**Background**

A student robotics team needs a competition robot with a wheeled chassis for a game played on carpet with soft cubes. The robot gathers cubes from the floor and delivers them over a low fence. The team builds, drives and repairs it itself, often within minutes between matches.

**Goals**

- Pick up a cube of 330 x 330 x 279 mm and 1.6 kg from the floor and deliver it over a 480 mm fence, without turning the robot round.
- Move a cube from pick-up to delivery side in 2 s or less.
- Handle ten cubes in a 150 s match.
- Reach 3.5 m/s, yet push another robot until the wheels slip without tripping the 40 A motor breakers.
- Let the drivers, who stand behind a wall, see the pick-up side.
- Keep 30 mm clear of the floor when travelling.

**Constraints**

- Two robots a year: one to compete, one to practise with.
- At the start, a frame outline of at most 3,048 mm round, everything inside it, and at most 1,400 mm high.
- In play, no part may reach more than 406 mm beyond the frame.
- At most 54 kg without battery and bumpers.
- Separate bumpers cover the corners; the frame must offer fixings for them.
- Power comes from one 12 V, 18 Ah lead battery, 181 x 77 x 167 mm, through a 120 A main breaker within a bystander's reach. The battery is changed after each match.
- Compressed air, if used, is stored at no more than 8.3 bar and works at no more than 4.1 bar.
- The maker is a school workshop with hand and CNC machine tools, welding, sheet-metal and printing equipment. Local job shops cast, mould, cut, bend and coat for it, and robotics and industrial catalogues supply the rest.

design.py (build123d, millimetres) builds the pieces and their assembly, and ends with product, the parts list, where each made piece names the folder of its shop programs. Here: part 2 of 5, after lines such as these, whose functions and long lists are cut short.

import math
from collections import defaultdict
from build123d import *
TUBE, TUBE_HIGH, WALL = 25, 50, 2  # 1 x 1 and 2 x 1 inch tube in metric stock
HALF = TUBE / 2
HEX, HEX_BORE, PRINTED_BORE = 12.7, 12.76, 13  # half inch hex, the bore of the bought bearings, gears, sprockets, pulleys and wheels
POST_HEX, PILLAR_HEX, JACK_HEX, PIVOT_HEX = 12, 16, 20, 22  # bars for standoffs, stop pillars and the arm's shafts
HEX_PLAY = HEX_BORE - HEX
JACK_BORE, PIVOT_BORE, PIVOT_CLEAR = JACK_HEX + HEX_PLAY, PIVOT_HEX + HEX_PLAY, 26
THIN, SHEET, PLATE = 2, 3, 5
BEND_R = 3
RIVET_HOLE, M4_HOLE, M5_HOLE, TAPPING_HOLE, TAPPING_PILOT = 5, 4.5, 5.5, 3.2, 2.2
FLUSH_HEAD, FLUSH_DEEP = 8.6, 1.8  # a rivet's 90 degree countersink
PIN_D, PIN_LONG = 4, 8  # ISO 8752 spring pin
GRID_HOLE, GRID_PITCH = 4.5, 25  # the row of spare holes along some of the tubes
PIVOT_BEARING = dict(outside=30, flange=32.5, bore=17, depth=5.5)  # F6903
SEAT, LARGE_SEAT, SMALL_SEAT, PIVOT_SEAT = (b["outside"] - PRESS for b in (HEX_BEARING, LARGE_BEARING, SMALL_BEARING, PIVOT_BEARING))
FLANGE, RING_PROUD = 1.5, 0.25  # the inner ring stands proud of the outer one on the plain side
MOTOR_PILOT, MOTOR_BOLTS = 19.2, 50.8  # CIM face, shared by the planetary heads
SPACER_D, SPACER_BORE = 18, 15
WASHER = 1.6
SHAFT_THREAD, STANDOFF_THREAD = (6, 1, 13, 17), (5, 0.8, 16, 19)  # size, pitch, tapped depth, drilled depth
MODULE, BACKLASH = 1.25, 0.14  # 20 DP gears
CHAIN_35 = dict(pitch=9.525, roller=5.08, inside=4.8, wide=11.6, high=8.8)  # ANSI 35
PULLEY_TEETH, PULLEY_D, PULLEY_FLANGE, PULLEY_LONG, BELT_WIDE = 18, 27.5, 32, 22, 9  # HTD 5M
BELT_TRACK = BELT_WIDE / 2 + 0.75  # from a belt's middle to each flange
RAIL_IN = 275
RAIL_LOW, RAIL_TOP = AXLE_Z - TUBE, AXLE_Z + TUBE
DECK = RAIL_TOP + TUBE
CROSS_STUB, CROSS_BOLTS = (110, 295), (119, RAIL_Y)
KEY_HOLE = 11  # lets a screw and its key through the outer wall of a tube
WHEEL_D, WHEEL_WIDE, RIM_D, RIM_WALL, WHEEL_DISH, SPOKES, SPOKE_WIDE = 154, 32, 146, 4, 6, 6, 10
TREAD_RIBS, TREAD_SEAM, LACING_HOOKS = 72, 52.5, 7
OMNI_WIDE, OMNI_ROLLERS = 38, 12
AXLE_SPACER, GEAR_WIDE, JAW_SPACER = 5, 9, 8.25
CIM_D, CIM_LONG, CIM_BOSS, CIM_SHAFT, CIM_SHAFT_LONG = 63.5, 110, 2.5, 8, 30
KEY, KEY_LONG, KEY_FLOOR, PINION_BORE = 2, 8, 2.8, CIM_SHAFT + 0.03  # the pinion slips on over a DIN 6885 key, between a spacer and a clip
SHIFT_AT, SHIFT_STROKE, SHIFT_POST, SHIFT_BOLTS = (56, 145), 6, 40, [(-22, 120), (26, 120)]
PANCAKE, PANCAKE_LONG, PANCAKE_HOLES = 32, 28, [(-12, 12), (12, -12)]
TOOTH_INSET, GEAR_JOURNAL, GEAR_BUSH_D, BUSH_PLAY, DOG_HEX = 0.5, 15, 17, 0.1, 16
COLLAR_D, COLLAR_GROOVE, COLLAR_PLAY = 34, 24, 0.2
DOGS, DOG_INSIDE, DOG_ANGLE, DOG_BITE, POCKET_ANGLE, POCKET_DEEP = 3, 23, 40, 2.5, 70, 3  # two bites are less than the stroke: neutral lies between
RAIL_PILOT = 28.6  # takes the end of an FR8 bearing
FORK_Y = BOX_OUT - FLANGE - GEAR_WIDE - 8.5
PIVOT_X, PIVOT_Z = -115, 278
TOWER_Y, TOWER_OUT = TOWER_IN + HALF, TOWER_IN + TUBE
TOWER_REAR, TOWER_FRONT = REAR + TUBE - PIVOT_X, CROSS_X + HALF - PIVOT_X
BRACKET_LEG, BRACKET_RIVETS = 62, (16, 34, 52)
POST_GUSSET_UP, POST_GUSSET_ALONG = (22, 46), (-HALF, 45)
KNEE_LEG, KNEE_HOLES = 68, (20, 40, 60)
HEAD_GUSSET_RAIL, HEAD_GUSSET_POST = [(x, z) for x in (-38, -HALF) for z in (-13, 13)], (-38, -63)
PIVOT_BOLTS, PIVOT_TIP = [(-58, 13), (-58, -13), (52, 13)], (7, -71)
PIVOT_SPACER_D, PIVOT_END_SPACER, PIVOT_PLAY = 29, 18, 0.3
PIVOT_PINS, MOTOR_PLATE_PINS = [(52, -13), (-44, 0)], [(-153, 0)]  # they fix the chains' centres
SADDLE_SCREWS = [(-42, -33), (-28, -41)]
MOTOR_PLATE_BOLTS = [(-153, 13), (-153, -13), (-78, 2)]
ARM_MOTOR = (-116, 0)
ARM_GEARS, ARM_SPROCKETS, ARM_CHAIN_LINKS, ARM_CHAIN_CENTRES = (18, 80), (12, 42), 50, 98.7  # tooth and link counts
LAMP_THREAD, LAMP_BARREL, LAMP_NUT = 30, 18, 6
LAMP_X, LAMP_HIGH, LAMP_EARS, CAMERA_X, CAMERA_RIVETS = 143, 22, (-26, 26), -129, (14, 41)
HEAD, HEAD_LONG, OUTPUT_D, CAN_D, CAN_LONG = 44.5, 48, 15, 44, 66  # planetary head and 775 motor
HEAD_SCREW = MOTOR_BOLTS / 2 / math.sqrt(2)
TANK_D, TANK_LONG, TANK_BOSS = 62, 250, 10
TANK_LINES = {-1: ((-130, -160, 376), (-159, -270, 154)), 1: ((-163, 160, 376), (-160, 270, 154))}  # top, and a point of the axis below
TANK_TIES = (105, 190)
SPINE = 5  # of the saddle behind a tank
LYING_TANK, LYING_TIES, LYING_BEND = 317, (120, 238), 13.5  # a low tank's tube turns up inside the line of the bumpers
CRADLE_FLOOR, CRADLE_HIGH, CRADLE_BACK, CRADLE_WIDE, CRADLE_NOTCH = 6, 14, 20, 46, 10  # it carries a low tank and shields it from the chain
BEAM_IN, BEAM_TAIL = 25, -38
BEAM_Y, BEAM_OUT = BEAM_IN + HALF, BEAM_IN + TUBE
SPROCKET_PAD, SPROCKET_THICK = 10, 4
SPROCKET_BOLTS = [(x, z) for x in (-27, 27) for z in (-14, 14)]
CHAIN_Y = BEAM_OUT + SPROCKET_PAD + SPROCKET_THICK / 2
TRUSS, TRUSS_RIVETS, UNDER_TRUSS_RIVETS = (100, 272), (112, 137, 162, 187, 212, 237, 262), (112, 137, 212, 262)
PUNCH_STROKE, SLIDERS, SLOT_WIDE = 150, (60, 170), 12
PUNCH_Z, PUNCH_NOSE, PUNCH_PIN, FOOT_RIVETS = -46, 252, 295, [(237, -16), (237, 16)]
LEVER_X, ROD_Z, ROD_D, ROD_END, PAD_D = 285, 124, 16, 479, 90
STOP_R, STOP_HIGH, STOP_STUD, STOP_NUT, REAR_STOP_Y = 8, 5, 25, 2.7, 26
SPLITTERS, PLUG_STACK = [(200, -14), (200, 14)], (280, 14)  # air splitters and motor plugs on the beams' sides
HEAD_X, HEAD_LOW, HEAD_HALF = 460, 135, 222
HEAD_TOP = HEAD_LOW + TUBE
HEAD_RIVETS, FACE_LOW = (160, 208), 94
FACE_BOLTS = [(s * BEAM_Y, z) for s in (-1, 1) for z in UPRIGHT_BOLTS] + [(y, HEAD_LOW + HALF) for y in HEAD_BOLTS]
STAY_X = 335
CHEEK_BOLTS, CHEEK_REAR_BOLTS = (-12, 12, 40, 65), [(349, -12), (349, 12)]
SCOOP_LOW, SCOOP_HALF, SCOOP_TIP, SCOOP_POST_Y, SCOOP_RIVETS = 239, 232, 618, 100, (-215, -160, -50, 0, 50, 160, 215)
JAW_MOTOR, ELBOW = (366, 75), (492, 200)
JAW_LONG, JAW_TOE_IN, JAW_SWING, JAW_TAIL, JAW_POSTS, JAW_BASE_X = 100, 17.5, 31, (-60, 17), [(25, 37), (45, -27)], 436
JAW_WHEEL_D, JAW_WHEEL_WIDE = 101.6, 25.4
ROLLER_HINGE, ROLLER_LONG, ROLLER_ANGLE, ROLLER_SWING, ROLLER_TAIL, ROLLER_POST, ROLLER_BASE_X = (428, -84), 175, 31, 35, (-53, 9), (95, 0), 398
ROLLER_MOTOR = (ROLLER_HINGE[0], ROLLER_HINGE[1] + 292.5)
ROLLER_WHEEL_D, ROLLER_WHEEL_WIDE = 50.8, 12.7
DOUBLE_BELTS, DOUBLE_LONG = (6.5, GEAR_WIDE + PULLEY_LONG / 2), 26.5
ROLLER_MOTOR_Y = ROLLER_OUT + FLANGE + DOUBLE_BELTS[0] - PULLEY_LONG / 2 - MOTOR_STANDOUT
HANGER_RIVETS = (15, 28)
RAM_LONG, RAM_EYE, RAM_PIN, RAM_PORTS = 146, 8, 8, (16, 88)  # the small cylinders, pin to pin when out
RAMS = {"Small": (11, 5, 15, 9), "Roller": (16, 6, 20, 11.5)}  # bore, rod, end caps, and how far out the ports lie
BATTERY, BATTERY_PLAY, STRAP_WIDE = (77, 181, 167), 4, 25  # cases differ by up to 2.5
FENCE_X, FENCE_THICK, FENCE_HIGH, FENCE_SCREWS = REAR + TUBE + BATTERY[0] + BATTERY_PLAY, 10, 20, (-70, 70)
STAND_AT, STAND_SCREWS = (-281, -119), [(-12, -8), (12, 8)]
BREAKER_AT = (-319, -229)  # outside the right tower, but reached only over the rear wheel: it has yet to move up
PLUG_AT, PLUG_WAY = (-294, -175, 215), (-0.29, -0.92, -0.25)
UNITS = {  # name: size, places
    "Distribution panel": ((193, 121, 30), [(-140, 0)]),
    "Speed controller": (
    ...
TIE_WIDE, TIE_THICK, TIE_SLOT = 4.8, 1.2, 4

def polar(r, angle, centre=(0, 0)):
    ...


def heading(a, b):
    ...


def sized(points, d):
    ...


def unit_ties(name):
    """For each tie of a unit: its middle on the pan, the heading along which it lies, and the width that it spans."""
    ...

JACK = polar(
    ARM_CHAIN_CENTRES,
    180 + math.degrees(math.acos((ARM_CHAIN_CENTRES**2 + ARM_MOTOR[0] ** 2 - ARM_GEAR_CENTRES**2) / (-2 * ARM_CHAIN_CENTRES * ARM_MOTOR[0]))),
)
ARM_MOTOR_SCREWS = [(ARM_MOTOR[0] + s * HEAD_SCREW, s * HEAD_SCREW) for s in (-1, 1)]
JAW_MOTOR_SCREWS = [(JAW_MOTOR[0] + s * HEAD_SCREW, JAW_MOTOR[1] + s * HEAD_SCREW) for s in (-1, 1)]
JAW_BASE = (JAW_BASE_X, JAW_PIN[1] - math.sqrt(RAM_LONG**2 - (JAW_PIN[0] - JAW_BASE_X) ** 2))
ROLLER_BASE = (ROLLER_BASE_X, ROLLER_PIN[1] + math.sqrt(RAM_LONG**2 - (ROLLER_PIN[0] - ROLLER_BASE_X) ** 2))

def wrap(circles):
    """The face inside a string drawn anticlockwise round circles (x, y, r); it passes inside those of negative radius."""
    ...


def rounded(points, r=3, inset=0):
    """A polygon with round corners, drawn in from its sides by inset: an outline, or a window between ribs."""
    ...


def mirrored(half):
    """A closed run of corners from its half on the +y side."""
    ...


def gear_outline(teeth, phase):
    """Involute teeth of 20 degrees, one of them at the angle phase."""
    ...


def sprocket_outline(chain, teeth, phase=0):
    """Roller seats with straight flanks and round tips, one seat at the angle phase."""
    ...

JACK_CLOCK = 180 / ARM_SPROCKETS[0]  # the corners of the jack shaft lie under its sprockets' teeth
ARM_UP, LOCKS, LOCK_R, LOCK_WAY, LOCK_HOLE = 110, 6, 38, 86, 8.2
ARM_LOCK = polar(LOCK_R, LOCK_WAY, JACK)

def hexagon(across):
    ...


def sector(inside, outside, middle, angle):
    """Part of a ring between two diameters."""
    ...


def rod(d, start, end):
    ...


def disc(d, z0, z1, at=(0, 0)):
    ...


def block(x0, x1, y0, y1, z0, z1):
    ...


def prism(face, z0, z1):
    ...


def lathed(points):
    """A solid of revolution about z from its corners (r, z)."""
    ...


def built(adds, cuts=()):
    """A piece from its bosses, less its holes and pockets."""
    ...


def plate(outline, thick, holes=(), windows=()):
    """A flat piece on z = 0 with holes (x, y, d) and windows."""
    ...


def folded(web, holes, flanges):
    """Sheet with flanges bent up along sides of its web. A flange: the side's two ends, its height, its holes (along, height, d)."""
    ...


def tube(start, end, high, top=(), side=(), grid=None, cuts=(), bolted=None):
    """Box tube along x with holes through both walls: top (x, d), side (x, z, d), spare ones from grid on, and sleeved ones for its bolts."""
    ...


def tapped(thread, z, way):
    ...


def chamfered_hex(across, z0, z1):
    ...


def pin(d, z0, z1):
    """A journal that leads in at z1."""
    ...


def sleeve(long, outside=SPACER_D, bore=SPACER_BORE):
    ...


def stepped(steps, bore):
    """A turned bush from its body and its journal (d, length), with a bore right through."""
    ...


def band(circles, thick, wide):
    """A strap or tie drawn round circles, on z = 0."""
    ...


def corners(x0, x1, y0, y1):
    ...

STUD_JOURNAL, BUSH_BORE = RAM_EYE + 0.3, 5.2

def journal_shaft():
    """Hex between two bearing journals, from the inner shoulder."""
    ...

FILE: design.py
def make_front_post():
    top = [(z, RIVET_HOLE) for z in BRACKET_RIVETS]
    return tube(0, PIVOT_Z - TUBE - DECK, TUBE, top, [(z, 0, RIVET_HOLE) for z in POST_GUSSET_UP], bolted="Front post")


def make_top_rail():
    top = [(LAMP_X + x, RIVET_HOLE) for x in LAMP_EARS] + [(CAMERA_X + x, RIVET_HOLE) for x in CAMERA_RIVETS]
    side = [(0, 0, PIVOT_BEARING["outside"] + 2), (*ARM_MOTOR, RAIL_PILOT), (*ARM_LOCK, LOCK_HOLE)] + sized(PIVOT_PINS + MOTOR_PLATE_PINS, PIN_D)
    return tube(TOWER_REAR, TOWER_FRONT, TUBE_HIGH, top, side, grid=-155, bolted="Top rail")


BEND_OUT = BEND_R + SHEET
POST_BRACKET = dict(
    web=[(BEND_OUT, -11), (BRACKET_LEG, -11), (BRACKET_LEG, 11), (BEND_OUT, 11)],
    holes=[(x, 0, RIVET_HOLE) for x in BRACKET_RIVETS],
    flanges=[((BEND_OUT, 11), (BEND_OUT, -11), BRACKET_LEG, [(11, z, RIVET_HOLE) for z in BRACKET_RIVETS])],
)
KNEE_START, KNEE_FLANGE = 9, TUBE + SHEET - 2
KNEE = dict(
    web=[(KNEE_START, BEND_OUT), (KNEE_LEG, BEND_OUT), (KNEE_LEG, 16), (16, KNEE_LEG), (BEND_OUT, KNEE_LEG), (BEND_OUT, KNEE_START)],
    holes=[(27, 27, 26), (50, 16, GRID_HOLE), (16, 50, GRID_HOLE)],
    flanges=[
        ((KNEE_START, BEND_OUT), (KNEE_LEG, BEND_OUT), KNEE_FLANGE, [(x - KNEE_START, HALF + SHEET, M5_HOLE) for x in KNEE_HOLES]),
        ((BEND_OUT, KNEE_LEG), (BEND_OUT, KNEE_START), KNEE_FLANGE, [(KNEE_LEG - x, HALF + SHEET, M5_HOLE) for x in KNEE_HOLES]),
    ],
)


def make_post_bracket():
    return folded(**POST_BRACKET)


def make_knee_bracket():
    return folded(**KNEE)


def make_post_gusset():
    outline = [(-TUBE, -TUBE), (BRACKET_LEG - 4, -TUBE), (BRACKET_LEG - 4, 0), (0, BRACKET_LEG), (-TUBE, BRACKET_LEG)]
    return plate(rounded(outline, 2), SHEET, [(-HALF, z, RIVET_HOLE) for z in POST_GUSSET_UP] + [(y, -HALF, RIVET_HOLE) for y in POST_GUSSET_ALONG])


def make_tower_gusset():
    low = HEAD_GUSSET_POST[1] - 13
    outline = [(0, TUBE), (-TUBE_HIGH, TUBE), (-TUBE_HIGH, -TUBE), (-TUBE, -TUBE), (-TUBE, low), (0, low)]
    return plate(rounded(outline, 1.5), SHEET, sized(HEAD_GUSSET_RAIL + [(-HALF, z) for z in HEAD_GUSSET_POST], M5_HOLE))


def make_pivot_plate():
    outline = wrap([(56, 23, 2), (-66, 23, 2), (-66, -24, 2), (*PIVOT_TIP, 11), (56, -24, 2)])
    holes = [(0, 0, PIVOT_SEAT)] + sized(PIVOT_BOLTS + [PIVOT_TIP], M5_HOLE) + sized(SADDLE_SCREWS, TAPPING_HOLE) + sized(PIVOT_PINS, PIN_D)
    return plate(outline, PLATE, holes, [rounded([(-24, -27), (38, -27), (PIVOT_TIP[0], -63)])])


def make_motor_plate():
    """It holds the bearings of both pinion and gear; the pinion's stands out into the rail as a pilot."""
    outline = wrap([(-88, 22, 3), (-159, 22, 3), (-159, -22, 3), (*JACK, 21), (-73, 0, 3)])
    holes = [(*JACK, SEAT), (*ARM_MOTOR, SEAT)] + sized(MOTOR_PLATE_BOLTS + ARM_MOTOR_SCREWS, M5_HOLE) + sized(MOTOR_PLATE_PINS, PIN_D)
    holes.append((*ARM_LOCK, LOCK_HOLE))
    return plate(outline, PLATE, holes)


def make_motor_cowl():
    outline = wrap([(0, 0, CAN_D / 2 + 2), (-30, 0, 6)])
    return built(
        [prism(outline, 0, 4), disc(CAN_D + 4, -22, 0)],
        [disc(CAN_D + 0.3, -22, -14), disc(CAN_D - 4, -14, 0), disc(9, 0, 4), block(-CAN_D, 0, -7, 7, -14, 0)],
    )


def make_lamp_holder():
    ears = prism(rounded([(-33, -HALF), (33, -HALF), (33, HALF), (-33, HALF)]), 0, 4)
    barrel = [rod(39, (0, 0, LAMP_HIGH), (0, LAMP_BARREL, LAMP_HIGH)), block(-12, 12, 0, HALF, 0, 8)]
    return built(
        [ears, *barrel],
        [rod(LAMP_THREAD + 0.6, (0, 0, LAMP_HIGH), (0, LAMP_BARREL, LAMP_HIGH))] + [disc(RIVET_HOLE, 0, 4, (x, 0)) for x in LAMP_EARS],
    )


CAMERA_Y, CAMERA_Z, CAMERA_SCREWS, CAMERA_FOOT, LENS_D = 8, 60, (-15, 15), 6, 16


def make_camera_mount():
    """The lens looks through its wall to the rear, where cubes are picked up."""
    rib = Solid.extrude(Face(Wire.make_polygon([(PLATE, -HALF, 4), (30, -HALF, 4), (PLATE, -HALF, 66)])), (0, 3, 0))
    holes = [disc(RIVET_HOLE, 0, CAMERA_FOOT, (x, 0)) for x in CAMERA_RIVETS]
    for z, d in [(0, LENS_D + 1)] + [(z, M4_HOLE) for z in CAMERA_SCREWS]:
        holes.append(rod(d, (0, CAMERA_Y, CAMERA_Z + z), (PLATE, CAMERA_Y, CAMERA_Z + z)))
    return built([block(0, 48, -HALF, HALF, 0, CAMERA_FOOT), block(0, PLATE, -HALF, 28, 0, 83), rib], holes)


def tank_plane(s):
    """On a leaning tank's axis at its top: z runs down the tank, x toward the robot's middle."""
    top, low = map(Vector, TANK_LINES[s])
    way = (low - top).normalized()
    inward = Vector(0, -s, 0)
    return Plane(top, x_dir=inward - way * inward.dot(way), z_dir=way)


def tank_saddle(s):
    """A spine that lies along the tank inside its ties, on a foot that is screwed to the pivot plate; from the plate's outer face at the pivot."""
    home = Pos(-PIVOT_X, -s * (TOWER_OUT + PLATE), -PIVOT_Z) * tank_plane(s).location
    r = TANK_D / 2
    spine = block(r - 3, r + SPINE, -8, 8, TANK_TIES[0] - 4, TANK_TIES[1] + 9).moved(home)
    sole = Plane.XZ * wrap(sized([(-50, -39), SADDLE_SCREWS[1], SADDLE_SCREWS[0]], 6))
    foot = Solid.extrude(sole, (0, s * 40, 0))
    pilots = [rod(TAPPING_PILOT, (x, 0, z), (x, s * 11, z)) for x, z in SADDLE_SCREWS]
    return built([spine, foot], [disc(TANK_D, 0, TANK_LONG).moved(home), *pilots])


def make_right_tank_saddle():
    return tank_saddle(-1)


def make_left_tank_saddle():
    return tank_saddle(1)


CRADLE_RIVETS = [TOWER_OUT + y for y in POST_GUSSET_ALONG]


def tank_cradle(s):
    """A trough from the foot of the cross stub's front face; its closed inner end keeps the tank away from the arm."""
    r, inner = TANK_D / 2, LYING_TANK - TANK_LONG
    along = lambda x0, x1, y0, y1, z0, z1: block(x0, x1, *sorted((s * y0, s * y1)), z0, z1)
    body = [along(0, x, inner - 4, CROSS_STUB[1], 0, z) for x, z in ((CRADLE_WIDE, CRADLE_HIGH), (SHEET, CRADLE_BACK))]
    cuts = [rod(TANK_D, (r, s * inner, CRADLE_FLOOR + r), (r, s * LYING_TANK, CRADLE_FLOOR + r))]
    for y in CRADLE_RIVETS:
        cuts += [rod(RIVET_HOLE, (0, s * y, HALF), (SHEET, s * y, HALF)), along(SHEET, CRADLE_WIDE, y - 10, y + 10, SHEET, TUBE)]
    return built(body, cuts + [along(0, CRADLE_NOTCH, y - 1, y + TIE_WIDE + 1, 0, TUBE) for y in LYING_TIES])


def make_right_tank_cradle():
    return tank_cradle(-1)


def make_left_tank_cradle():
    return tank_cradle(1)


def make_battery_fence():
    half, ear = (BATTERY[1] + BATTERY_PLAY) / 2, 5
    with BuildPart() as fence:
        add(block(-FENCE_THICK, FENCE_THICK, -half - ear, half + ear, 0, FENCE_HIGH))
        add(block(-FENCE_THICK, 0, -half, half, 0, FENCE_HIGH), mode=Mode.SUBTRACT)
        chamfer([e for e in fence.edges().group_by(Axis.Z)[-1] if e.center().X < 1 and abs(e.center().Y) < half + 1], 3)
        add([disc(TAPPING_PILOT, 0, 14, (FENCE_THICK / 2, y)) for y in FENCE_SCREWS], mode=Mode.SUBTRACT)
    return fence.part


def plug_plane():
    way = Vector(PLUG_WAY).normalized()
    return Plane(PLUG_AT, x_dir=way, z_dir=Vector(0, 0, 1) - way * way.Z)


SB50, SB50_LAP, PLUG_STRAP, LEDGE = (40, 37, 16), 7, 20, 8  # each half from the middle of the pair, and how far it laps over the other
BREAKER_SCREWS = [(-28, 14), (28, -14)]
BREAKER_BOLTS = [(BREAKER_AT[0] + x, BREAKER_AT[1] + y) for x, y in BREAKER_SCREWS]


def make_power_stand():
    """A column with a slanted ledge to which the battery plug is strapped, and a wall between the battery's leads and the arm's gear."""
    home = Pos(-STAND_AT[0], -STAND_AT[1], -RAIL_LOW) * plug_plane().location
    half, under = SB50[1] / 2, -SB50[2] / 2
    with BuildPart() as stand:
        add([block(-19, 22, -15, 15, 0, 185), block(-56, 16, -half, half, under - LEDGE, under).moved(home)])
        add([block(-100, 100, -60, 60, under, 80).moved(home), block(-19, 16, -10, 10, 16, 145)], mode=Mode.SUBTRACT)
        add(block(20, 25, -4, 19, 140, 194))
        add([disc(TAPPING_PILOT, 0, 14, p) for p in STAND_SCREWS], mode=Mode.SUBTRACT)
    return stand.part


# ================================================================ arm and punch
def make_arm_beam():
    top = [(x, RIVET_HOLE) for x in TRUSS_RIVETS]
    slot = prism(wrap([(SLIDERS[0], 0, SLOT_WIDE / 2), (SLIDERS[1] + PUNCH_STROKE, 0, SLOT_WIDE / 2)]), -TUBE, TUBE).rotate(Axis.X, 90)
    side = [(0, 0, PIVOT_CLEAR)] + sized(SPLITTERS + [PLUG_STACK], TAPPING_PILOT)
    return tube(BEAM_TAIL, HEAD_X + HALF, TUBE_HIGH, top, side, grid=-13, cuts=[slot], bolted="Arm beam")


PIVOT_SHOULDER = TOWER_OUT + PLATE - PIVOT_BEARING["depth"] - RING_PROUD
PIVOT_END = TOWER_OUT + PLATE + FLANGE + PIVOT_PLAY
PIVOT_JOURNAL = PIVOT_BEARING["bore"] - 0.02
SPROCKET_OUT = CHAIN_Y + SPROCKET_THICK / 2
ENCODER_Y = PIVOT_SHOULDER + RING_PROUD - PIVOT_PLAY - 2 * PIVOT_END_SPACER


def make_pivot_shaft():
    journals = [pin(PIVOT_JOURNAL, s * PIVOT_SHOULDER, s * PIVOT_END) for s in (-1, 1)]
    return built(
        [chamfered_hex(PIVOT_HEX, -PIVOT_SHOULDER, PIVOT_SHOULDER), *journals],
        tapped(SHAFT_THREAD, -PIVOT_END, 1) + tapped(SHAFT_THREAD, PIVOT_END, -1),
    )


def make_pivot_spacer():
    return sleeve(ENCODER_Y - SPROCKET_OUT, PIVOT_SPACER_D, PIVOT_CLEAR)


def make_pivot_end_spacer():
    return sleeve(PIVOT_END_SPACER, PIVOT_SPACER_D, PIVOT_CLEAR)


def make_sprocket_pad():
    return plate(
        rounded([(BEAM_TAIL, -TUBE), (-BEAM_TAIL, -TUBE), (-BEAM_TAIL, TUBE), (BEAM_TAIL, TUBE)]),
        SPROCKET_PAD,
        [(0, 0, PIVOT_CLEAR)] + sized(SPROCKET_BOLTS, M5_HOLE),
    )


def make_arm_sprocket():
    return plate(sprocket_outline(CHAIN_35, ARM_SPROCKETS[1]), SPROCKET_THICK, sized(SPROCKET_BOLTS, M5_HOLE), [hexagon(PIVOT_BORE)])


def make_jack_sprocket():
    return plate(sprocket_outline(CHAIN_35, ARM_SPROCKETS[0], JACK_CLOCK), SPROCKET_THICK, windows=[hexagon(JACK_BORE)])


def truss(rivets, end_bar, holes=()):
    x0, x1, y = TRUSS[0] + 16, TRUSS[1] - end_bar, BEAM_Y - 5
    middle = ((x0 + x1) / 2, 0)
    panel = [(x0, -y), (x1, -y), (x1, y), (x0, y)]
    windows = [rounded([a, b, middle], 3, 4.5) for a, b in zip(panel, panel[1:] + panel[:1])]
    holes = [(x, s * BEAM_Y, RIVET_HOLE) for x in rivets for s in (-1, 1)] + sized(holes, RIVET_HOLE)
    return plate(rounded(mirrored([(TRUSS[0], BEAM_OUT), (TRUSS[1], BEAM_OUT)])), SHEET, holes, windows)


def make_truss_plate():
    return truss(TRUSS_RIVETS, 14)


def make_cylinder_plate():
    return truss(UNDER_TRUSS_RIVETS, 40, FOOT_RIVETS)


FOOT_HIGH, FOOT_HEEL = -PUNCH_Z - TUBE - SHEET, PUNCH_NOSE + SHEET
CYLINDER_FOOT = dict(
    web=[(BEND_OUT, -24), (27, -24), (27, 24), (BEND_OUT, 24)],
    holes=[(FOOT_HEEL - x, y, RIVET_HOLE) for x, y in FOOT_RIVETS],
    flanges=[((BEND_OUT, 24), (BEND_OUT, -24), FOOT_HIGH + 13, [(24, FOOT_HIGH, 16.25)])],
)


def make_cylinder_foot():
    return folded(**CYLINDER_FOOT)


def make_punch_lever():
    outline = wrap([(SLIDERS[0], 0, 9), (270, -18, -8), (PUNCH_PIN, PUNCH_Z, 9), (LEVER_X, ROD_Z, 9), (268, 18, -8)])
    holes = [(x, 0, M5_HOLE) for x in SLIDERS] + [(LEVER_X, ROD_Z, M5_HOLE)]
    clevis_slot = wrap([(PUNCH_PIN, PUNCH_Z + z, M5_HOLE / 2) for z in (-1, 1)])  # lines the cylinder up with the slide
    return plate(outline, PLATE, holes, [clevis_slot, wrap([(LEVER_X + 3, 14, 4.5), (LEVER_X + 1, 85, 2.5)])])


SLIDER_STEPS = [(20, BEAM_IN - PLATE / 2 - 0.4), (SLOT_WIDE - 0.2, 4.4)]


def make_slider():
    return stepped(SLIDER_STEPS, BUSH_BORE)


ROD_TAIL, ROD_SLOT, ROD_SLOT_END = 9, 5.2, 11


def make_push_rod():
    """Along z from its cross bolt."""
    long = ROD_END - LEVER_X
    slot = prism(wrap([(0, -2 * ROD_TAIL, ROD_SLOT / 2), (0, ROD_SLOT_END, ROD_SLOT / 2)]), -ROD_D, ROD_D).rotate(Axis.X, 90)
    return built([disc(ROD_D, -ROD_TAIL, long)], [slot, rod(M5_HOLE, (-ROD_D, 0, 0), (ROD_D, 0, 0)), *tapped(STANDOFF_THREAD, long, -1)])


def make_punch_pad():
    return plate(Face(Wire.make_circle(PAD_D / 2)), PLATE, [(0, 0, M5_HOLE)])


# ================================================================ intake
def make_upright():
    return tube(TUBE, HEAD_LOW, TUBE, bolted="Upright")


def make_head_tube():
    top = [(s * y, RIVET_HOLE) for s in (-1, 1) for y in HEAD_RIVETS]
    return tube(-HEAD_HALF, HEAD_HALF, TUBE, top, bolted="Head tube")


HANGERS = (-ROLLER_MOTOR_Y, -ROLLER_MOTOR_Y + HEAD_LONG + CAN_LONG + SHEET)  # the face of each that looks toward +y


def make_scoop_tube():
    top = [(y, RIVET_HOLE) for y in SCOOP_RIVETS]
    side = [(y - d, 0, RIVET_HOLE) for y in HANGERS for d in HANGER_RIVETS]
    return tube(-SCOOP_HALF, SCOOP_HALF, TUBE, top, side, bolted="Scoop tube")


SCOOP_DEEP, SCOOP_BEVEL, SCOOP_LAND = SCOOP_TIP - HEAD_X, 14, 0.5


def make_scoop():
    """Its rivets lie flush. Two large holes clear the heads of the screws by which it comes off with its tube."""
    holes = [(0, y, RIVET_HOLE) for y in SCOOP_RIVETS] + [(0, s * SCOOP_POST_Y, KEY_HOLE) for s in (-1, 1)]
    flat = plate(rounded(mirrored([(-HALF, SCOOP_HALF), (SCOOP_DEEP, SCOOP_HALF)])), SHEET, holes)
    bevel = [(SCOOP_DEEP - SCOOP_BEVEL, -SCOOP_HALF, 0), (SCOOP_DEEP, -SCOOP_HALF, 0), (SCOOP_DEEP, -SCOOP_HALF, SHEET - SCOOP_LAND)]
    sink = lathed([(0, SHEET - FLUSH_DEEP), (RIVET_HOLE / 2, SHEET - FLUSH_DEEP), (FLUSH_HEAD / 2, SHEET), (0, SHEET)])
    return built([flat], [Solid.extrude(Face(Wire.make_polygon(bevel)), (0, 2 * SCOOP_HALF, 0)), *(sink.moved(Pos(0, y)) for y in SCOOP_RIVETS)])


def make_cheek():
    front = HEAD_X + HALF
    outline = [(338, -TUBE), (front, -TUBE), (front, 86), (HEAD_X - 18, 86), (338, 24)]
    return plate(rounded(outline), THIN, sized(CHEEK_REAR_BOLTS + [(HEAD_X, z) for z in CHEEK_BOLTS] + [ROLLER_BASE], M5_HOLE))


def make_roller_ear():
    outline = wrap([(*ROLLER_HINGE, 21), (HEAD_X, -30, HALF), (HEAD_X + 0.5, 72, 12), (HEAD_X - 30, -10, -18)])
    return plate(outline, PLATE, [(*ROLLER_HINGE, SEAT)] + [(HEAD_X, z, M5_HOLE) for z in CHEEK_BOLTS])


FACE_OUTLINE = [(-BEAM_OUT, FACE_LOW), (BEAM_OUT, FACE_LOW), (BEAM_OUT, HEAD_TOP), (-BEAM_OUT, HEAD_TOP)]


def make_face_plate():
    return plate(rounded(FACE_OUTLINE), SHEET, sized(FACE_BOLTS, M5_HOLE) + [(0, ROD_Z, ROD_D + 1.5)])


def make_back_plate():
    """Its notch clears the punch's rod and lever."""
    return plate(rounded(FACE_OUTLINE), PLATE, sized(FACE_BOLTS, M5_HOLE), [wrap([(0, z, ROD_D / 2 + 3) for z in (0, ROD_Z)])])


def make_vee_plate():
    front, back = HEAD_X + HALF, HEAD_X - HALF
    half = [(STAY_X, BEAM_Y + 4, 9), (JAW_MOTOR[0] - 16, JAW_MOTOR[1] + 20, 9), (back + 5, HEAD_HALF - 5, 5), (*ELBOW, 20), (front + 8, 166, -8)]
    holes = [(STAY_X, BEAM_Y, M5_HOLE), (*JAW_MOTOR, MOTOR_PILOT), (HEAD_X, SCOOP_POST_Y, M5_HOLE), (*ELBOW, SEAT)] + sized(JAW_MOTOR_SCREWS, M5_HOLE)
    holes += [(HEAD_X, y, RIVET_HOLE) for y in HEAD_RIVETS]
    pairs = [
        [(336, 26), (340, 3), (395, 3)],
        [(344, 30), (400, 5), (392, 52), (356, 46)],
        [(404, 4), (back + 2, 50), (back + 2, 96), (396, 96), (396, 56)],
        [(366, 104), (back, 100), (408, 140)],
        [(412, 144), (back + 2, 104), (back + 2, 204)],
    ]
    windows = [
        rounded([(x, s * y) for x, y in w], 2.5, 2.5) for w in pairs for s in (-1, 1)
    ] + [rounded([(410, 0), (back + 2, -42), (back + 2, 42)], 2.5, 2.5)]
    return plate(wrap(mirrored(half)), SHEET, mirrored(holes), windows)


def make_elbow_plate():
    front, back = HEAD_X + HALF, HEAD_X - HALF
    outline = wrap(
        [
            (*JAW_BASE, 7), (front - 5, JAW_BASE[1], 5), (front + 8, 166, -8), (*ELBOW, 20), (back + 5, HEAD_HALF - 5, 5),
            (back - 6, JAW_BASE[1] + 20, -6),
        ]
    )
    return plate(
        outline, SHEET, [(*JAW_BASE, M5_HOLE), (HEAD_X, SCOOP_POST_Y, M5_HOLE), (*ELBOW, SEAT)] + [(HEAD_X, y, RIVET_HOLE) for y in HEAD_RIVETS]
    )


def make_jaw_plate():
    outline = wrap([(0, 0, 21), (*JAW_POSTS[1], 9), (JAW_LONG, 0, 21), (*JAW_POSTS[0], 9), (*JAW_TAIL, 8)])
    return plate(outline, PLATE, [(0, 0, SEAT), (JAW_LONG, 0, SEAT)] + sized(JAW_POSTS + [JAW_TAIL], M5_HOLE))


def make_roller_plate():
    outline = wrap([(*ROLLER_TAIL, 8), (-48, -37, -36), (0, 0, 19), (ROLLER_LONG, 0, 19), (0, 0, 19), (-33, 48, -33)])
    return plate(outline, PLATE, [(0, 0, SEAT), (ROLLER_LONG, 0, SEAT)] + sized([ROLLER_POST, ROLLER_TAIL], M5_HOLE))


HANGER_EDGE, HANGER_RISE = HEAD_X - HALF - BEND_OUT - ROLLER_MOTOR[0], SCOOP_LOW + HALF - ROLLER_MOTOR[1]
MOTOR_HANGER = dict(
    web=[
        (-8, -33), (8, -33), (HANGER_EDGE, -22), (HANGER_EDGE, HANGER_RISE - 11), (HANGER_EDGE, HANGER_RISE + 11), (-8, HANGER_RISE + 11),
        (-18, HANGER_RISE), (-18, -12),
    ],
    holes=[(0, 0, MOTOR_PILOT), (0, -MOTOR_BOLTS / 2, M5_HOLE), (0, MOTOR_BOLTS / 2, M5_HOLE), (-2, HANGER_RISE - 2, 15)],
    flanges=[((HANGER_EDGE, HANGER_RISE - 11), (HANGER_EDGE, HANGER_RISE + 11), 35, [(11, z, RIVET_HOLE) for z in HANGER_RIVETS])],
)


def make_motor_hanger():
    return folded(**MOTOR_HANGER)


def pulley(long, belts, bore):
    """HTD 5M, flanged, with a hex bore; belts: the middle of each belt's track."""
    track = BELT_TRACK
    with BuildPart() as piece:
        add(disc(SPACER_D, 0, long))
        for z in belts:
            add(disc(PULLEY_FLANGE, z - track - 1, z + track + 1))
            add(prism(Face(Wire.make_circle(PULLEY_FLANGE), [Wire.make_circle(PULLEY_D / 2)]), z - track, z + track), mode=Mode.SUBTRACT)
            add([disc(3.2, z - track, z + track, polar(PULLEY_D / 2 - 0.5, 360 * k / PULLEY_TEETH)) for k in range(PULLEY_TEETH)], mode=Mode.SUBTRACT)
        extrude(hexagon(bore), long, dir=(0, 0, 1), mode=Mode.SUBTRACT)
    return piece.part


PULLEY_OPEN = PULLEY_LONG / 2 + BELT_TRACK


def make_blue_pulley():
    """Open at its outer end, so that an endless belt slides on at its working length."""
    return built([pulley(PULLEY_LONG, [PULLEY_LONG / 2], PRINTED_BORE)], [disc(2 * PULLEY_FLANGE, PULLEY_OPEN, PULLEY_LONG)])


def make_pulley_flange():
    """It closes a blue pulley once the belt is on."""
    long = PULLEY_LONG - PULLEY_OPEN
    return built([disc(PULLEY_FLANGE, 0, 1.5), disc(SPACER_D, 0, long)], [prism(hexagon(PRINTED_BORE), 0, long)])


def make_double_pulley():
    return pulley(DOUBLE_LONG, DOUBLE_BELTS, PRINTED_BORE)


# ================================================================ bought pieces
BUTTON_HEADS = {4: (7.6, 2.2, 2.5), 5: (9.5, 2.75, 3), 6: (10.5, 3.3, 4)}  # across, high, key
CAP_HEADS, LONGEST_BUTTON = {4: 7, 5: 8.5}, {4: 40, 5: 60, 6: 60}
SCREW_LENGTHS = (10, 12, 16, 20, 25, 30, 35, 40, 45, 50, 55, 60, 65, 70, 80, 85)
NUT_HIGH = 6.2


def button_screw(size, long):
    across, high, key = BUTTON_HEADS[size]
    r, tip = across / 2, 0.12 * size
    with BuildPart() as screw:
        with BuildSketch(Plane.XZ):
            with BuildLine():
                Polyline(
                    (0.4 * r, high), (0, high), (0, -long), (size / 2 - tip, -long), (size / 2, tip - long), (size / 2, 0), (r, 0), (r, 0.15 * high)
                )
                ThreePointArc((r, 0.15 * high), (0.75 * r, 0.66 * high), (0.4 * r, high))
            make_face()
        revolve(axis=Axis.Z)
        add(prism(hexagon(key), 0.4 * high, high), mode=Mode.SUBTRACT)
    return screw.part


def cap_screw(size, long):
    across, tip = CAP_HEADS[size], 0.12 * size
    shape = lathed(
        [
            (0, -long), (size / 2 - tip, -long), (size / 2, tip - long), (size / 2, 0), (across / 2, 0), (across / 2, 0.9 * size),
            (across / 2 - 0.4, size), (0, size),
        ]
    )
    return built([shape], [prism(hexagon(size - 1), size / 2, size)])


def tapping_screw(long):
    return built(
        [lathed([(0, -long), (0.3, -long), (1.45, 2.3 - long), (1.45, 0), (2.75, 0), (2.75, 1.4), (1.8, 2.4), (0, 2.4)])],
        [block(-1.4, 1.4, -0.3, 0.3, 1, 3), block(-0.3, 0.3, -1.4, 1.4, 1, 3)],
    )


def blind_rivet(grip):
    return built(
        [
            lathed(
                [
                    (0, -grip - 3), (2.4, -grip - 3), (3.3, -grip - 1.5), (3.3, -grip), (2.4, -grip), (2.4, 0), (4.75, 0), (4.75, 0.4),
                    (2.8, 1.4), (1.3, 1.4), (1.3, 0), (0, 0),
                ]
            )
        ]
    )


def make_flush_rivet():
    grip, r = SHEET + WALL, FLUSH_HEAD / 2
    shape = lathed([(0, -grip - 3), (2.4, -grip - 3), (3.3, -grip - 1.5), (3.3, -grip), (2.4, -grip), (2.4, 2.4 - r), (r, 0), (0, 0)])
    return built([shape], [disc(2.6, -1, 0)])


def make_spring_pin():
    return built([pin(PIN_D, 0, -PIN_LONG)], [disc(0.6 * PIN_D, -PIN_LONG, 0)])


def make_stop_nut():
    return built([prism(hexagon(8), 0, STOP_NUT)], [disc(5, 0, STOP_NUT)])


EAR_WASHER = 1.2


def make_ear_washer():
    return sleeve(EAR_WASHER, 15, 5.3)


def make_lock_nut():
    return built([prism(hexagon(8), 0, 4.7), lathed([(0, 4.7), (3.75, 4.7), (3.2, NUT_HIGH), (0, NUT_HIGH)])], [disc(5, 0, NUT_HIGH)])


def make_nose_nut():
    return built([prism(hexagon(24), 0, 8)], [disc(16, 0, 8)])


def make_jam_nut():
    return built([prism(hexagon(10), 0, 3)], [disc(6, 0, 3)])


def make_washer():
    return sleeve(WASHER, 18, 6.4)


def make_fender_washer():
    return sleeve(WASHER, 32, 6.4)


def race(bearing):
    """The radius where the rings meet, and the two ends of the ball track."""
    return bearing["outside"] / 3, 0.5, bearing["depth"] - 2


def outer_ring(bearing):
    (r, z0, z1), out, flange, depth = race(bearing), bearing["outside"] / 2, bearing["flange"] / 2, bearing["depth"]
    return built(
        [
            lathed(
                [
                    (r + 0.05, -FLANGE), (flange, -FLANGE), (flange, 0), (out, 0), (out, depth - 0.3), (out - 0.3, depth),
                    (r + 0.05, depth), (r + 0.05, z1 + 0.03), (r + 1.55, z1 + 0.03), (r + 1.55, z0 - 0.03), (r + 0.05, z0 - 0.03),
                ]
            )
        ]
    )


def inner_ring(bearing):
    r, z0, z1 = race(bearing)
    bore = disc(bearing["bore"], -5, 10) if bearing["bore"] else prism(hexagon(HEX + 0.02), -5, 10)
    return built([disc(2 * r, -FLANGE, bearing["depth"] + RING_PROUD), disc(2 * r + 3, z0, z1)], [bore])


def spur_gear(teeth, phase, bore=None, long=GEAR_WIDE, face=(TOOTH_INSET, GEAR_WIDE - TOOTH_INSET)):
    hub = min(SPACER_D, MODULE * (teeth - 3))
    return built([prism(gear_outline(teeth, phase), *face), disc(hub, 0, long)], [prism(bore or hexagon(HEX_BORE), 0, long)])


def gap_up(teeth):
    return 90 + 180 / teeth


def keyway(z0, z1, play=0.0):
    return block(KEY_FLOOR, KEY_FLOOR + KEY + 5 * play, -(KEY + play) / 2, (KEY + play) / 2, z0, z1)


def dogs(z0, z1, angle=DOG_ANGLE, play=0, lag=0):
    return [prism(sector(DOG_INSIDE - play, COLLAR_D + play, 90 + lag + 360 * k / DOGS, angle), z0, z1) for k in range(DOGS)]


def dog_gear(teeth):
    """Bored for its bush, with long pockets in its upper face, which the collar's dogs find while it turns; they drive on one end."""
    top = GEAR_WIDE - TOOTH_INSET
    pockets = dogs(top - POCKET_DEEP, top, POCKET_ANGLE, 1, (POCKET_ANGLE - DOG_ANGLE) / 2 - 0.1)
    return built([prism(gear_outline(teeth, gap_up(teeth)), TOOTH_INSET, top)], [disc(GEAR_BUSH_D, 0, top), *pockets])

def small_sprocket(chain, teeth, long, phase):
    thick = 0.85 * chain["inside"]
    return built(
        [prism(sprocket_outline(chain, teeth, phase), (long - thick) / 2, (long + thick) / 2), disc(20, 0, long)], [prism(hexagon(HEX_BORE), 0, long)]
    )


def roller_chain(chain, pins):
    """Two rows of waisted plates with a roller at each pin, from z = 0."""

    def edge(side):
        ways = [heading(a, b) for a, b in zip(pins, pins[1:] + pins[:1])]
        waists = [
            polar(side * 0.3 * chain["high"], w - 90, ((a[0] + b[0]) / 2, (a[1] + b[1]) / 2)) for a, b, w in zip(pins, pins[1:] + pins[:1], ways)
        ]
        crowns = [polar(side * chain["high"] / 2, heading(pins[k - 1], pins[(k + 1) % len(pins)]) - 90, p) for k, p in enumerate(pins)]
        return Wire([Edge.make_three_point_arc(waists[k - 1], crowns[k], waists[k]) for k in range(len(pins))])

    plates, wall = Face(edge(1), [edge(-1)]), (chain["wide"] - chain["inside"]) / 2
    rollers = [disc(chain["roller"], wall, chain["wide"] - wall, p) for p in pins]
    return built([prism(plates, 0, wall), prism(plates, chain["wide"] - wall, chain["wide"]), *rollers])


def timing_belt(centres):
    r = PULLEY_D / 2 + 0.03
    teeth = [disc(3, 0, BELT_WIDE, (x, s * (r - 0.1))) for x in range(10, int(centres) - 9, 5) for s in (-1, 1)]
    return built([band([(0, 0, r), (centres, 0, r)], 1.7, BELT_WIDE), *teeth])


def make_tread_lacing():
    """Wire hooks on a pin join the tread's two ends, just under the tops of its ribs."""
    top, pitch = WHEEL_D / 2 - 0.4, WHEEL_WIDE / (LACING_HOOKS + 1)
    hook = [(top - 1, top, -5, 5), (top - 3, top, -5, -4), (top - 3, top, 4, 5)]
    wires = [block(*side, k * pitch - 0.75, k * pitch + 0.75) for k in range(1, LACING_HOOKS + 1) for side in hook]
    return built([wire.rotate(Axis.Z, TREAD_SEAM) for wire in (*wires, block(top - 2, top - 0.5, -0.75, 0.75, 2, WHEEL_WIDE - 2))])


def make_tread():
    step, r = 360 / TREAD_RIBS, WHEEL_D / 2
    ribs = [(*polar(r - drop - radius, step * (k + f)), radius) for k in range(TREAD_RIBS) for f, drop, radius in ((0, 0, 2.4), (0.5, 1.4, -1))]
    skived = block(r - 1, r + 1, -5.5, 5.5, 0, WHEEL_WIDE).rotate(Axis.Z, TREAD_SEAM)
    return built([plate(wrap(ribs), WHEEL_WIDE, [(0, 0, RIM_D + 0.06)])], [skived, make_tread_lacing()])


OMNI_ROLLER_D, OMNI_ROWS, OMNI_BOLTS = 17, (9.75, OMNI_WIDE - 9.75), [polar(23.8, 60 * k) for k in range(6)]
OMNI_R = (WHEEL_D - OMNI_ROLLER_D) / 2


def omni_axles():
    knee = OMNI_R / math.cos(math.pi / OMNI_ROLLERS)
    return plate(
        Face(Wire.make_polygon([polar(knee + 1.5, 30 * k + 15) for k in range(OMNI_ROLLERS)])),
        3,
        windows=[Face(Wire.make_polygon([polar(knee - 1.5, 30 * k + 15) for k in range(OMNI_ROLLERS)]))],
    ).moved(Pos(0, 0, -1.5))


def make_omni_rollers():
    r = OMNI_ROLLER_D / 2
    with BuildPart() as roller:
        with BuildSketch():
            with BuildLine():
                Polyline((r - 1.2, -13), (0, -13), (0, 13), (r - 1.2, 13))
                ThreePointArc((r - 1.2, 13), (r, 0), (r - 1.2, -13))
            make_face()
        revolve(axis=Axis.Y)
    return built([omni_axles()] + [roller.part.moved(Rot(0, 0, 30 * k) * Pos(OMNI_R, 0, 0)) for k in range(OMNI_ROLLERS)])


def make_omni_hub():
    rim, face = OMNI_R - OMNI_ROLLER_D / 2 - 0.6, OMNI_WIDE - 2
    rows = [Pos(0, 0, z) * Rot(0, 0, 15 * k) for k, z in enumerate(OMNI_ROWS)]
    lugs = [block(rim - 3, OMNI_R + 6, -2.2, 2.2, -6, 6).moved(row * Rot(0, 0, 30 * k + 15)) for row in rows for k in range(OMNI_ROLLERS)]
    pockets = [
        prism(
            rounded([polar(31, -20), polar(rim - 2, -25), (rim - 3, 0), polar(rim - 2, 25), polar(31, 20)], 2), face - 8, face
        ).rotate(Axis.Z, 60 * k + 30)
        for k in range(6)
    ]
    bores = [prism(hexagon(HEX_BORE), 0, OMNI_WIDE)] + [disc(5, face - 16, face, p) for p in OMNI_BOLTS]
    return built([disc(2 * rim, 2, face), disc(SPACER_D, 0, OMNI_WIDE), *lugs], pockets + bores + [omni_axles().moved(row) for row in rows])


def compliant_wheel(d, wide, spokes, hub, wall):
    step = 360 / spokes
    windows = [
        rounded([polar(hub / 2, a), polar(d / 2 - wall, a), polar(d / 2 - wall, a + step), polar(hub / 2, a + step)], 1, wall / 1.6)
        for a in (step * k for k in range(spokes))
    ]
    return plate(Face(Wire.make_circle(d / 2)), wide, windows=windows + [hexagon(HEX_BORE)])


def make_jaw_wheel():
    return compliant_wheel(JAW_WHEEL_D, JAW_WHEEL_WIDE, 12, 42, 3.5)


def roller_wheel():
    return compliant_wheel(ROLLER_WHEEL_D, ROLLER_WHEEL_WIDE, 6, 22, 2.2)


CIM_HOLES = [(0, s * MOTOR_BOLTS / 2) for s in (-1, 1)]
HEAD_HOLES = [(a * HEAD_SCREW, b * HEAD_SCREW) for a in (-1, 1) for b in (-1, 1)]


def make_drive_motor():
    r = CIM_D / 2
    case = lathed(
        [
            (0, CIM_BOSS), (9.5, CIM_BOSS), (9.5, 0), (r, 0), (r, -9), (r - 0.4, -9), (r - 0.4, 12 - CIM_LONG), (r, 12 - CIM_LONG), (r, 5 - CIM_LONG),
            (r - 5, -CIM_LONG), (0, -CIM_LONG),
        ]
    )
    return built([case], [disc(8.06, -100, 3), disc(44, -88.05, -19.95)] + [disc(5, -10, 0, p) for p in CIM_HOLES])


PINION_AT = PLATE + FLANGE  # from the motor's face


def make_drive_rotor():
    return built([pin(CIM_SHAFT, -98, CIM_SHAFT_LONG), disc(43, -88, -20)], [keyway(PINION_AT + TOOTH_INSET, PINION_AT + TOOTH_INSET + KEY_LONG)])


def make_motor_key():
    return built([keyway(0, KEY_LONG)])


def make_pinion_spacer():
    return sleeve(PINION_AT - CIM_BOSS - 0.2, 12, CIM_SHAFT + 0.1)


def make_pinion_clip():
    return sleeve(0.8, 14, CIM_SHAFT)


def planetary_head():
    half = HEAD / 2
    case = prism(rounded([(-half, -half), (half, -half), (half, half), (-half, half)], 4), 8 - HEAD_LONG, 0)
    seams = [prism(Face(Wire.make_rect(60, 60), [Wire.make_rect(HEAD - 1, HEAD - 1)]), z, z + 0.6) for z in (-15, -28)]
    spare = [rod(4, (x, s * half, z), (x, s * (half - 4), z)) for x in (-11, 11) for z in (-7, -34) for s in (-1, 1)]
    return built(
        [case, disc(19, 0, 2), disc(CAN_D - 2, -HEAD_LONG, 8 - HEAD_LONG)],
        [disc(OUTPUT_D + 0.06, -24, 2), disc(26, -20.05, -13.95), *seams, *spare] + [disc(5, -12, 0, p) for p in HEAD_HOLES],
    )


def motor_can():
    end = -HEAD_LONG - CAN_LONG
    vents = [block(CAN_D / 2 - 2, CAN_D, -6, 6, end + 12, end + 17).rotate(Axis.Z, 90 * k + 45) for k in range(4)]
    return built([disc(CAN_D, end, -HEAD_LONG), disc(19, end - SHEET, end)], vents)


def gearhead_output(shoulder, long):
    end = shoulder + long
    return built([disc(OUTPUT_D, -23, shoulder), disc(25, -20, -14), prism(hexagon(HEX), shoulder, end)], [disc(6, end - 14, end)])


def make_shifter_shaft():
    journals = disc(GEAR_JOURNAL - 0.04, 2 * GEAR_WIDE, 6 * GEAR_WIDE)
    return built([*journal_shaft(), journals, prism(hexagon(DOG_HEX), 3 * GEAR_WIDE, 5 * GEAR_WIDE)])


def make_gear_bush():
    return sleeve(GEAR_WIDE - 2 * BUSH_PLAY, GEAR_BUSH_D, GEAR_JOURNAL)


COLLAR_LONG = 2 * (GEAR_WIDE + TOOTH_INSET - COLLAR_PLAY) - SHIFT_STROKE


def make_shifter_collar():
    """About the middle of the fork's groove, with dogs on both faces."""
    end, groove, tip = COLLAR_LONG / 2, PLATE / 2 + 0.1, COLLAR_LONG / 2 + COLLAR_PLAY + DOG_BITE
    body = [disc(COLLAR_GROOVE, -end, end), disc(COLLAR_D, -end, -groove), disc(COLLAR_D, groove, end)]
    reliefs = [disc(GEAR_BUSH_D + 3, s * end, s * (end - TOOTH_INSET)) for s in (-1, 1)]
    return built(body + dogs(end, tip) + dogs(-tip, -end), [prism(hexagon(DOG_HEX + HEX_PLAY), -end, end), *reliefs])


SHIFT_FACE = RAIL_IN + PLATE + SHIFT_POST
SHIFT_ROD = SHIFT_FACE - FORK_Y - PLATE
PANCAKE_PORTS = (7, PANCAKE_LONG - 7)


def make_shift_cylinder():
    half = PANCAKE / 2
    case = prism(rounded([(-half, -half), (half, -half), (half, half), (-half, half)], 4), 0, PANCAKE_LONG)
    ports = [rod(5, (0, half - 5, z), (0, half, z)) for z in PANCAKE_PORTS]
    holes = [disc(4, 0, PANCAKE_LONG, (a * 12, b * 12)) for a in (-1, 1) for b in (-1, 1)]
    return built([case], [disc(8.06, 0, 9), disc(19.06, 8, 14 + SHIFT_STROKE), disc(23, PANCAKE_LONG - 1, PANCAKE_LONG), *ports, *holes])


def make_shift_piston():
    return built([disc(8, -SHIFT_ROD, 14), disc(19, 8 + SHIFT_STROKE, 14 + SHIFT_STROKE)], [disc(4, -SHIFT_ROD, 10 - SHIFT_ROD)])


def eye(z):
    return rod(14, (0, -RAM_EYE / 2, z), (0, RAM_EYE / 2, z)), rod(RAM_PIN + 0.05, (0, -RAM_EYE, z), (0, RAM_EYE, z))


RAM_STROKE = 32


def ram_barrel(bore, stem, cap, port):
    ring, hole = eye(0)
    bosses = [rod(9, (0, 0, z), (0, port, z)) for z in RAM_PORTS]
    ports = [rod(5, (0, port - 5, z), (0, port, z)) for z in RAM_PORTS]
    return built(
        [ring, disc(7, 5, 9), disc(cap, 9, 23), disc(bore + 1.5, 23, 81), disc(cap, 81, 95), *bosses],
        [hole, disc(bore + 0.06, 72 - RAM_STROKE, 78), disc(stem + 0.06, 78, 95), *ports],
    )


def ram_piston(bore, stem):
    ring, hole = eye(RAM_LONG)
    return built([ring, disc(bore, 72, 78), disc(stem, 78, RAM_LONG - 16), disc(7.5, RAM_LONG - 16, RAM_LONG - 5)], [hole])


def make_small_cylinder():
    return ram_barrel(*RAMS["Small"])


def make_small_piston():
    return ram_piston(*RAMS["Small"][:2])


def make_roller_cylinder():
    return ram_barrel(*RAMS["Roller"])


def make_roller_piston():
    return ram_piston(*RAMS["Roller"][:2])


PUNCH_BODY, PUNCH_PORT_R = 232, 13
PUNCH_PORTS = (-9, 9 - PUNCH_BODY)
CLEVIS_AT = PUNCH_PIN - PUNCH_NOSE - 25


def make_punch_cylinder():
    bosses = [rod(10, (0, 0, z), (0, PUNCH_PORT_R, z)) for z in PUNCH_PORTS]
    ports = [rod(5, (0, PUNCH_PORT_R - 5, z), (0, PUNCH_PORT_R, z)) for z in PUNCH_PORTS]
    case = [disc(16, 0, 14), disc(22, -20, 0), disc(20.5, 20 - PUNCH_BODY, -20), disc(22, -PUNCH_BODY, 20 - PUNCH_BODY)]
    return built(case + bosses, [disc(6.06, -24, 14), disc(19.06, -34 - PUNCH_STROKE, -24), *ports])


def make_punch_piston():
    return built([disc(19, -34 - PUNCH_STROKE, -24 - PUNCH_STROKE), disc(6, -24 - PUNCH_STROKE, CLEVIS_AT + 9)])


def make_clevis():
    return built([block(-6, 6, -6, 6, 0, 32)], [disc(6, 0, 11), block(-2.6, 2.6, -6, 6, 13, 32), rod(M5_HOLE, (-6, 0, 25), (6, 0, 25))])


AIR_TUBE, ELBOW_HIGH, ELBOW_LONG, FITTING_HIGH = 6, 8, 15, 6


def outlet(d, start, end):
    return rod(d, (start, 0, ELBOW_HIGH), (end, 0, ELBOW_HIGH))


def collar_stem(play=0):
    return [outlet(7.4 + play, ELBOW_LONG - 5, ELBOW_LONG), outlet(8.6 + play, ELBOW_LONG - 6 - play, ELBOW_LONG - 4 + play)]


def make_air_elbow():
    return built(
        [disc(5, -4, 0), disc(9, 0, ELBOW_HIGH + 5.5), outlet(10.4, 0, ELBOW_LONG)],
        [outlet(AIR_TUBE, 1, ELBOW_LONG), disc(2.5, -4, ELBOW_HIGH), *collar_stem(0.06)],
    )


def make_release_collar():
    return built([outlet(11, ELBOW_LONG, ELBOW_LONG + 3), *collar_stem()], [outlet(AIR_TUBE, 0, ELBOW_LONG + 3)])


def straight_fitting():
    return built([disc(5, -6, 0), prism(hexagon(13), 0, 3), disc(11, 3, FITTING_HIGH)], [disc(AIR_TUBE, 1, FITTING_HIGH), disc(2.5, -6, 1)])


def make_tank_fitting():
    return straight_fitting()


def make_valve_fitting():
    return straight_fitting()


def make_tank_plug():
    return built([disc(5, -6, 0), prism(hexagon(8), 0, 3)])


BRANCH, BRANCH_HIGH, SPLITTER_HALF, SPLITTER_THICK, PORT_DEEP = 6, 18, 18, 12, 7  # a Y's two outlets lie BRANCH to each side


def make_branch_fitting():
    body = [disc(5, -6, 0), prism(hexagon(10), 0, 4), prism(wrap([(s * BRANCH, 0, 5.5) for s in (-1, 1)]), 4, BRANCH_HIGH)]
    ways = [disc(2.5, -6, 7), block(-BRANCH, BRANCH, -1.5, 1.5, 6, 9)] + [disc(AIR_TUBE, 8, BRANCH_HIGH, (s * BRANCH, 0)) for s in (-1, 1)]
    return built(body, ways)


def make_air_splitter():
    """A Y on z = 0 about its fixing hole: the inlet toward -x, two outlets toward +x."""
    z, end = SPLITTER_THICK / 2, SPLITTER_HALF
    mouths = [(-1, 0), (1, -BRANCH), (1, BRANCH)]
    body = prism(rounded(mirrored([(-8, 7), (0, 12), (6, 12)]), 0.8), 0, SPLITTER_THICK)
    barrels = [rod(10, (way * 4, y, z), (way * end, y, z)) for way, y in mouths]
    return built([body, *barrels], [rod(AIR_TUBE, (way * 7, y, z), (way * end, y, z)) for way, y in mouths] + [disc(TAPPING_HOLE, 0, SPLITTER_THICK)])


POLE_PAIR = (41, 16, 8)  # Powerpole
POLE_ENDS = (-9, POLE_PAIR[0] - 9)


def make_motor_plug():
    """Two mated, keyed two-pole housings on z = 0; the fixing hole lies in one, and the other pulls off toward +x."""
    long, wide, thick = POLE_PAIR
    x0, x1 = POLE_ENDS
    seams = [block(x0, x1, -0.4, 0.4, thick - 0.6, thick), block(x0 + long / 2 - 0.3, x0 + long / 2 + 0.3, -wide, wide, thick - 0.6, thick)]
    mouths = [block(x - 3, x + 3, -6.5, 6.5, 1.5, thick - 1.5) for x in POLE_ENDS]
    return built([block(x0, x1, -wide / 2, wide / 2, 0, thick)], seams + mouths + [disc(TAPPING_HOLE, 0, thick)])


def air_ports(ports):
    return [rod(5, at, Vector(at) - Vector(way) * PORT_DEEP) for at, way in ports]


def make_air_tank():
    r, end = TANK_D / 2, TANK_LONG
    shell = lathed(
        [
            (0, -TANK_BOSS), (12, -TANK_BOSS), (12, 0), (r - 9, 0), (r, 6), (r, 18), (r - 0.5, 18), (r - 0.5, 20), (r, 20), (r, end - 3),
            (r - 3, end), (12, end), (12, end + TANK_BOSS), (0, end + TANK_BOSS),
        ]
    )
    return built([shell], [disc(TANK_D - 8, 10, end - 6), disc(5, -TANK_BOSS, 10), disc(5, end - 6, end + TANK_BOSS)])


def make_tank_tie():
    r = TANK_D / 2
    return band([(0, 0, r + 0.02), (r + SPINE, -8, 0.03), (r + SPINE, 8, 0.03)], TIE_THICK, TIE_WIDE)


def make_deck_tie():
    r = TANK_D / 2
    return band([(r, CRADLE_FLOOR + r, r + 0.02), (CRADLE_NOTCH, 0, 0.03), (CRADLE_WIDE, 0, 0.03)], TIE_THICK, TIE_WIDE)


def make_motor_tie():
    r, (_, wide, thick) = CAN_D / 2, POLE_PAIR
    return band([(0, 0, r + 0.02), (r + thick, -wide / 2, 0.03), (r + thick, wide / 2, 0.03)], TIE_THICK, TIE_WIDE)


def unit_tie(name):
    """Over a unit and under the pan."""
    half = unit_ties(name)[0][2] / 2
    return band(corners(-half, half, -SHEET, UNITS[name][0][2]), TIE_THICK, TIE_WIDE)


def make_plug_strap():
    _, wide, thick = SB50
    return band(corners(-wide / 2, wide / 2, -thick / 2 - LEDGE, thick / 2), 1.5, PLUG_STRAP)


def make_rail_tie():
    return band(corners(-HALF, HALF, -TUBE, TUBE), TIE_THICK, TIE_WIDE)
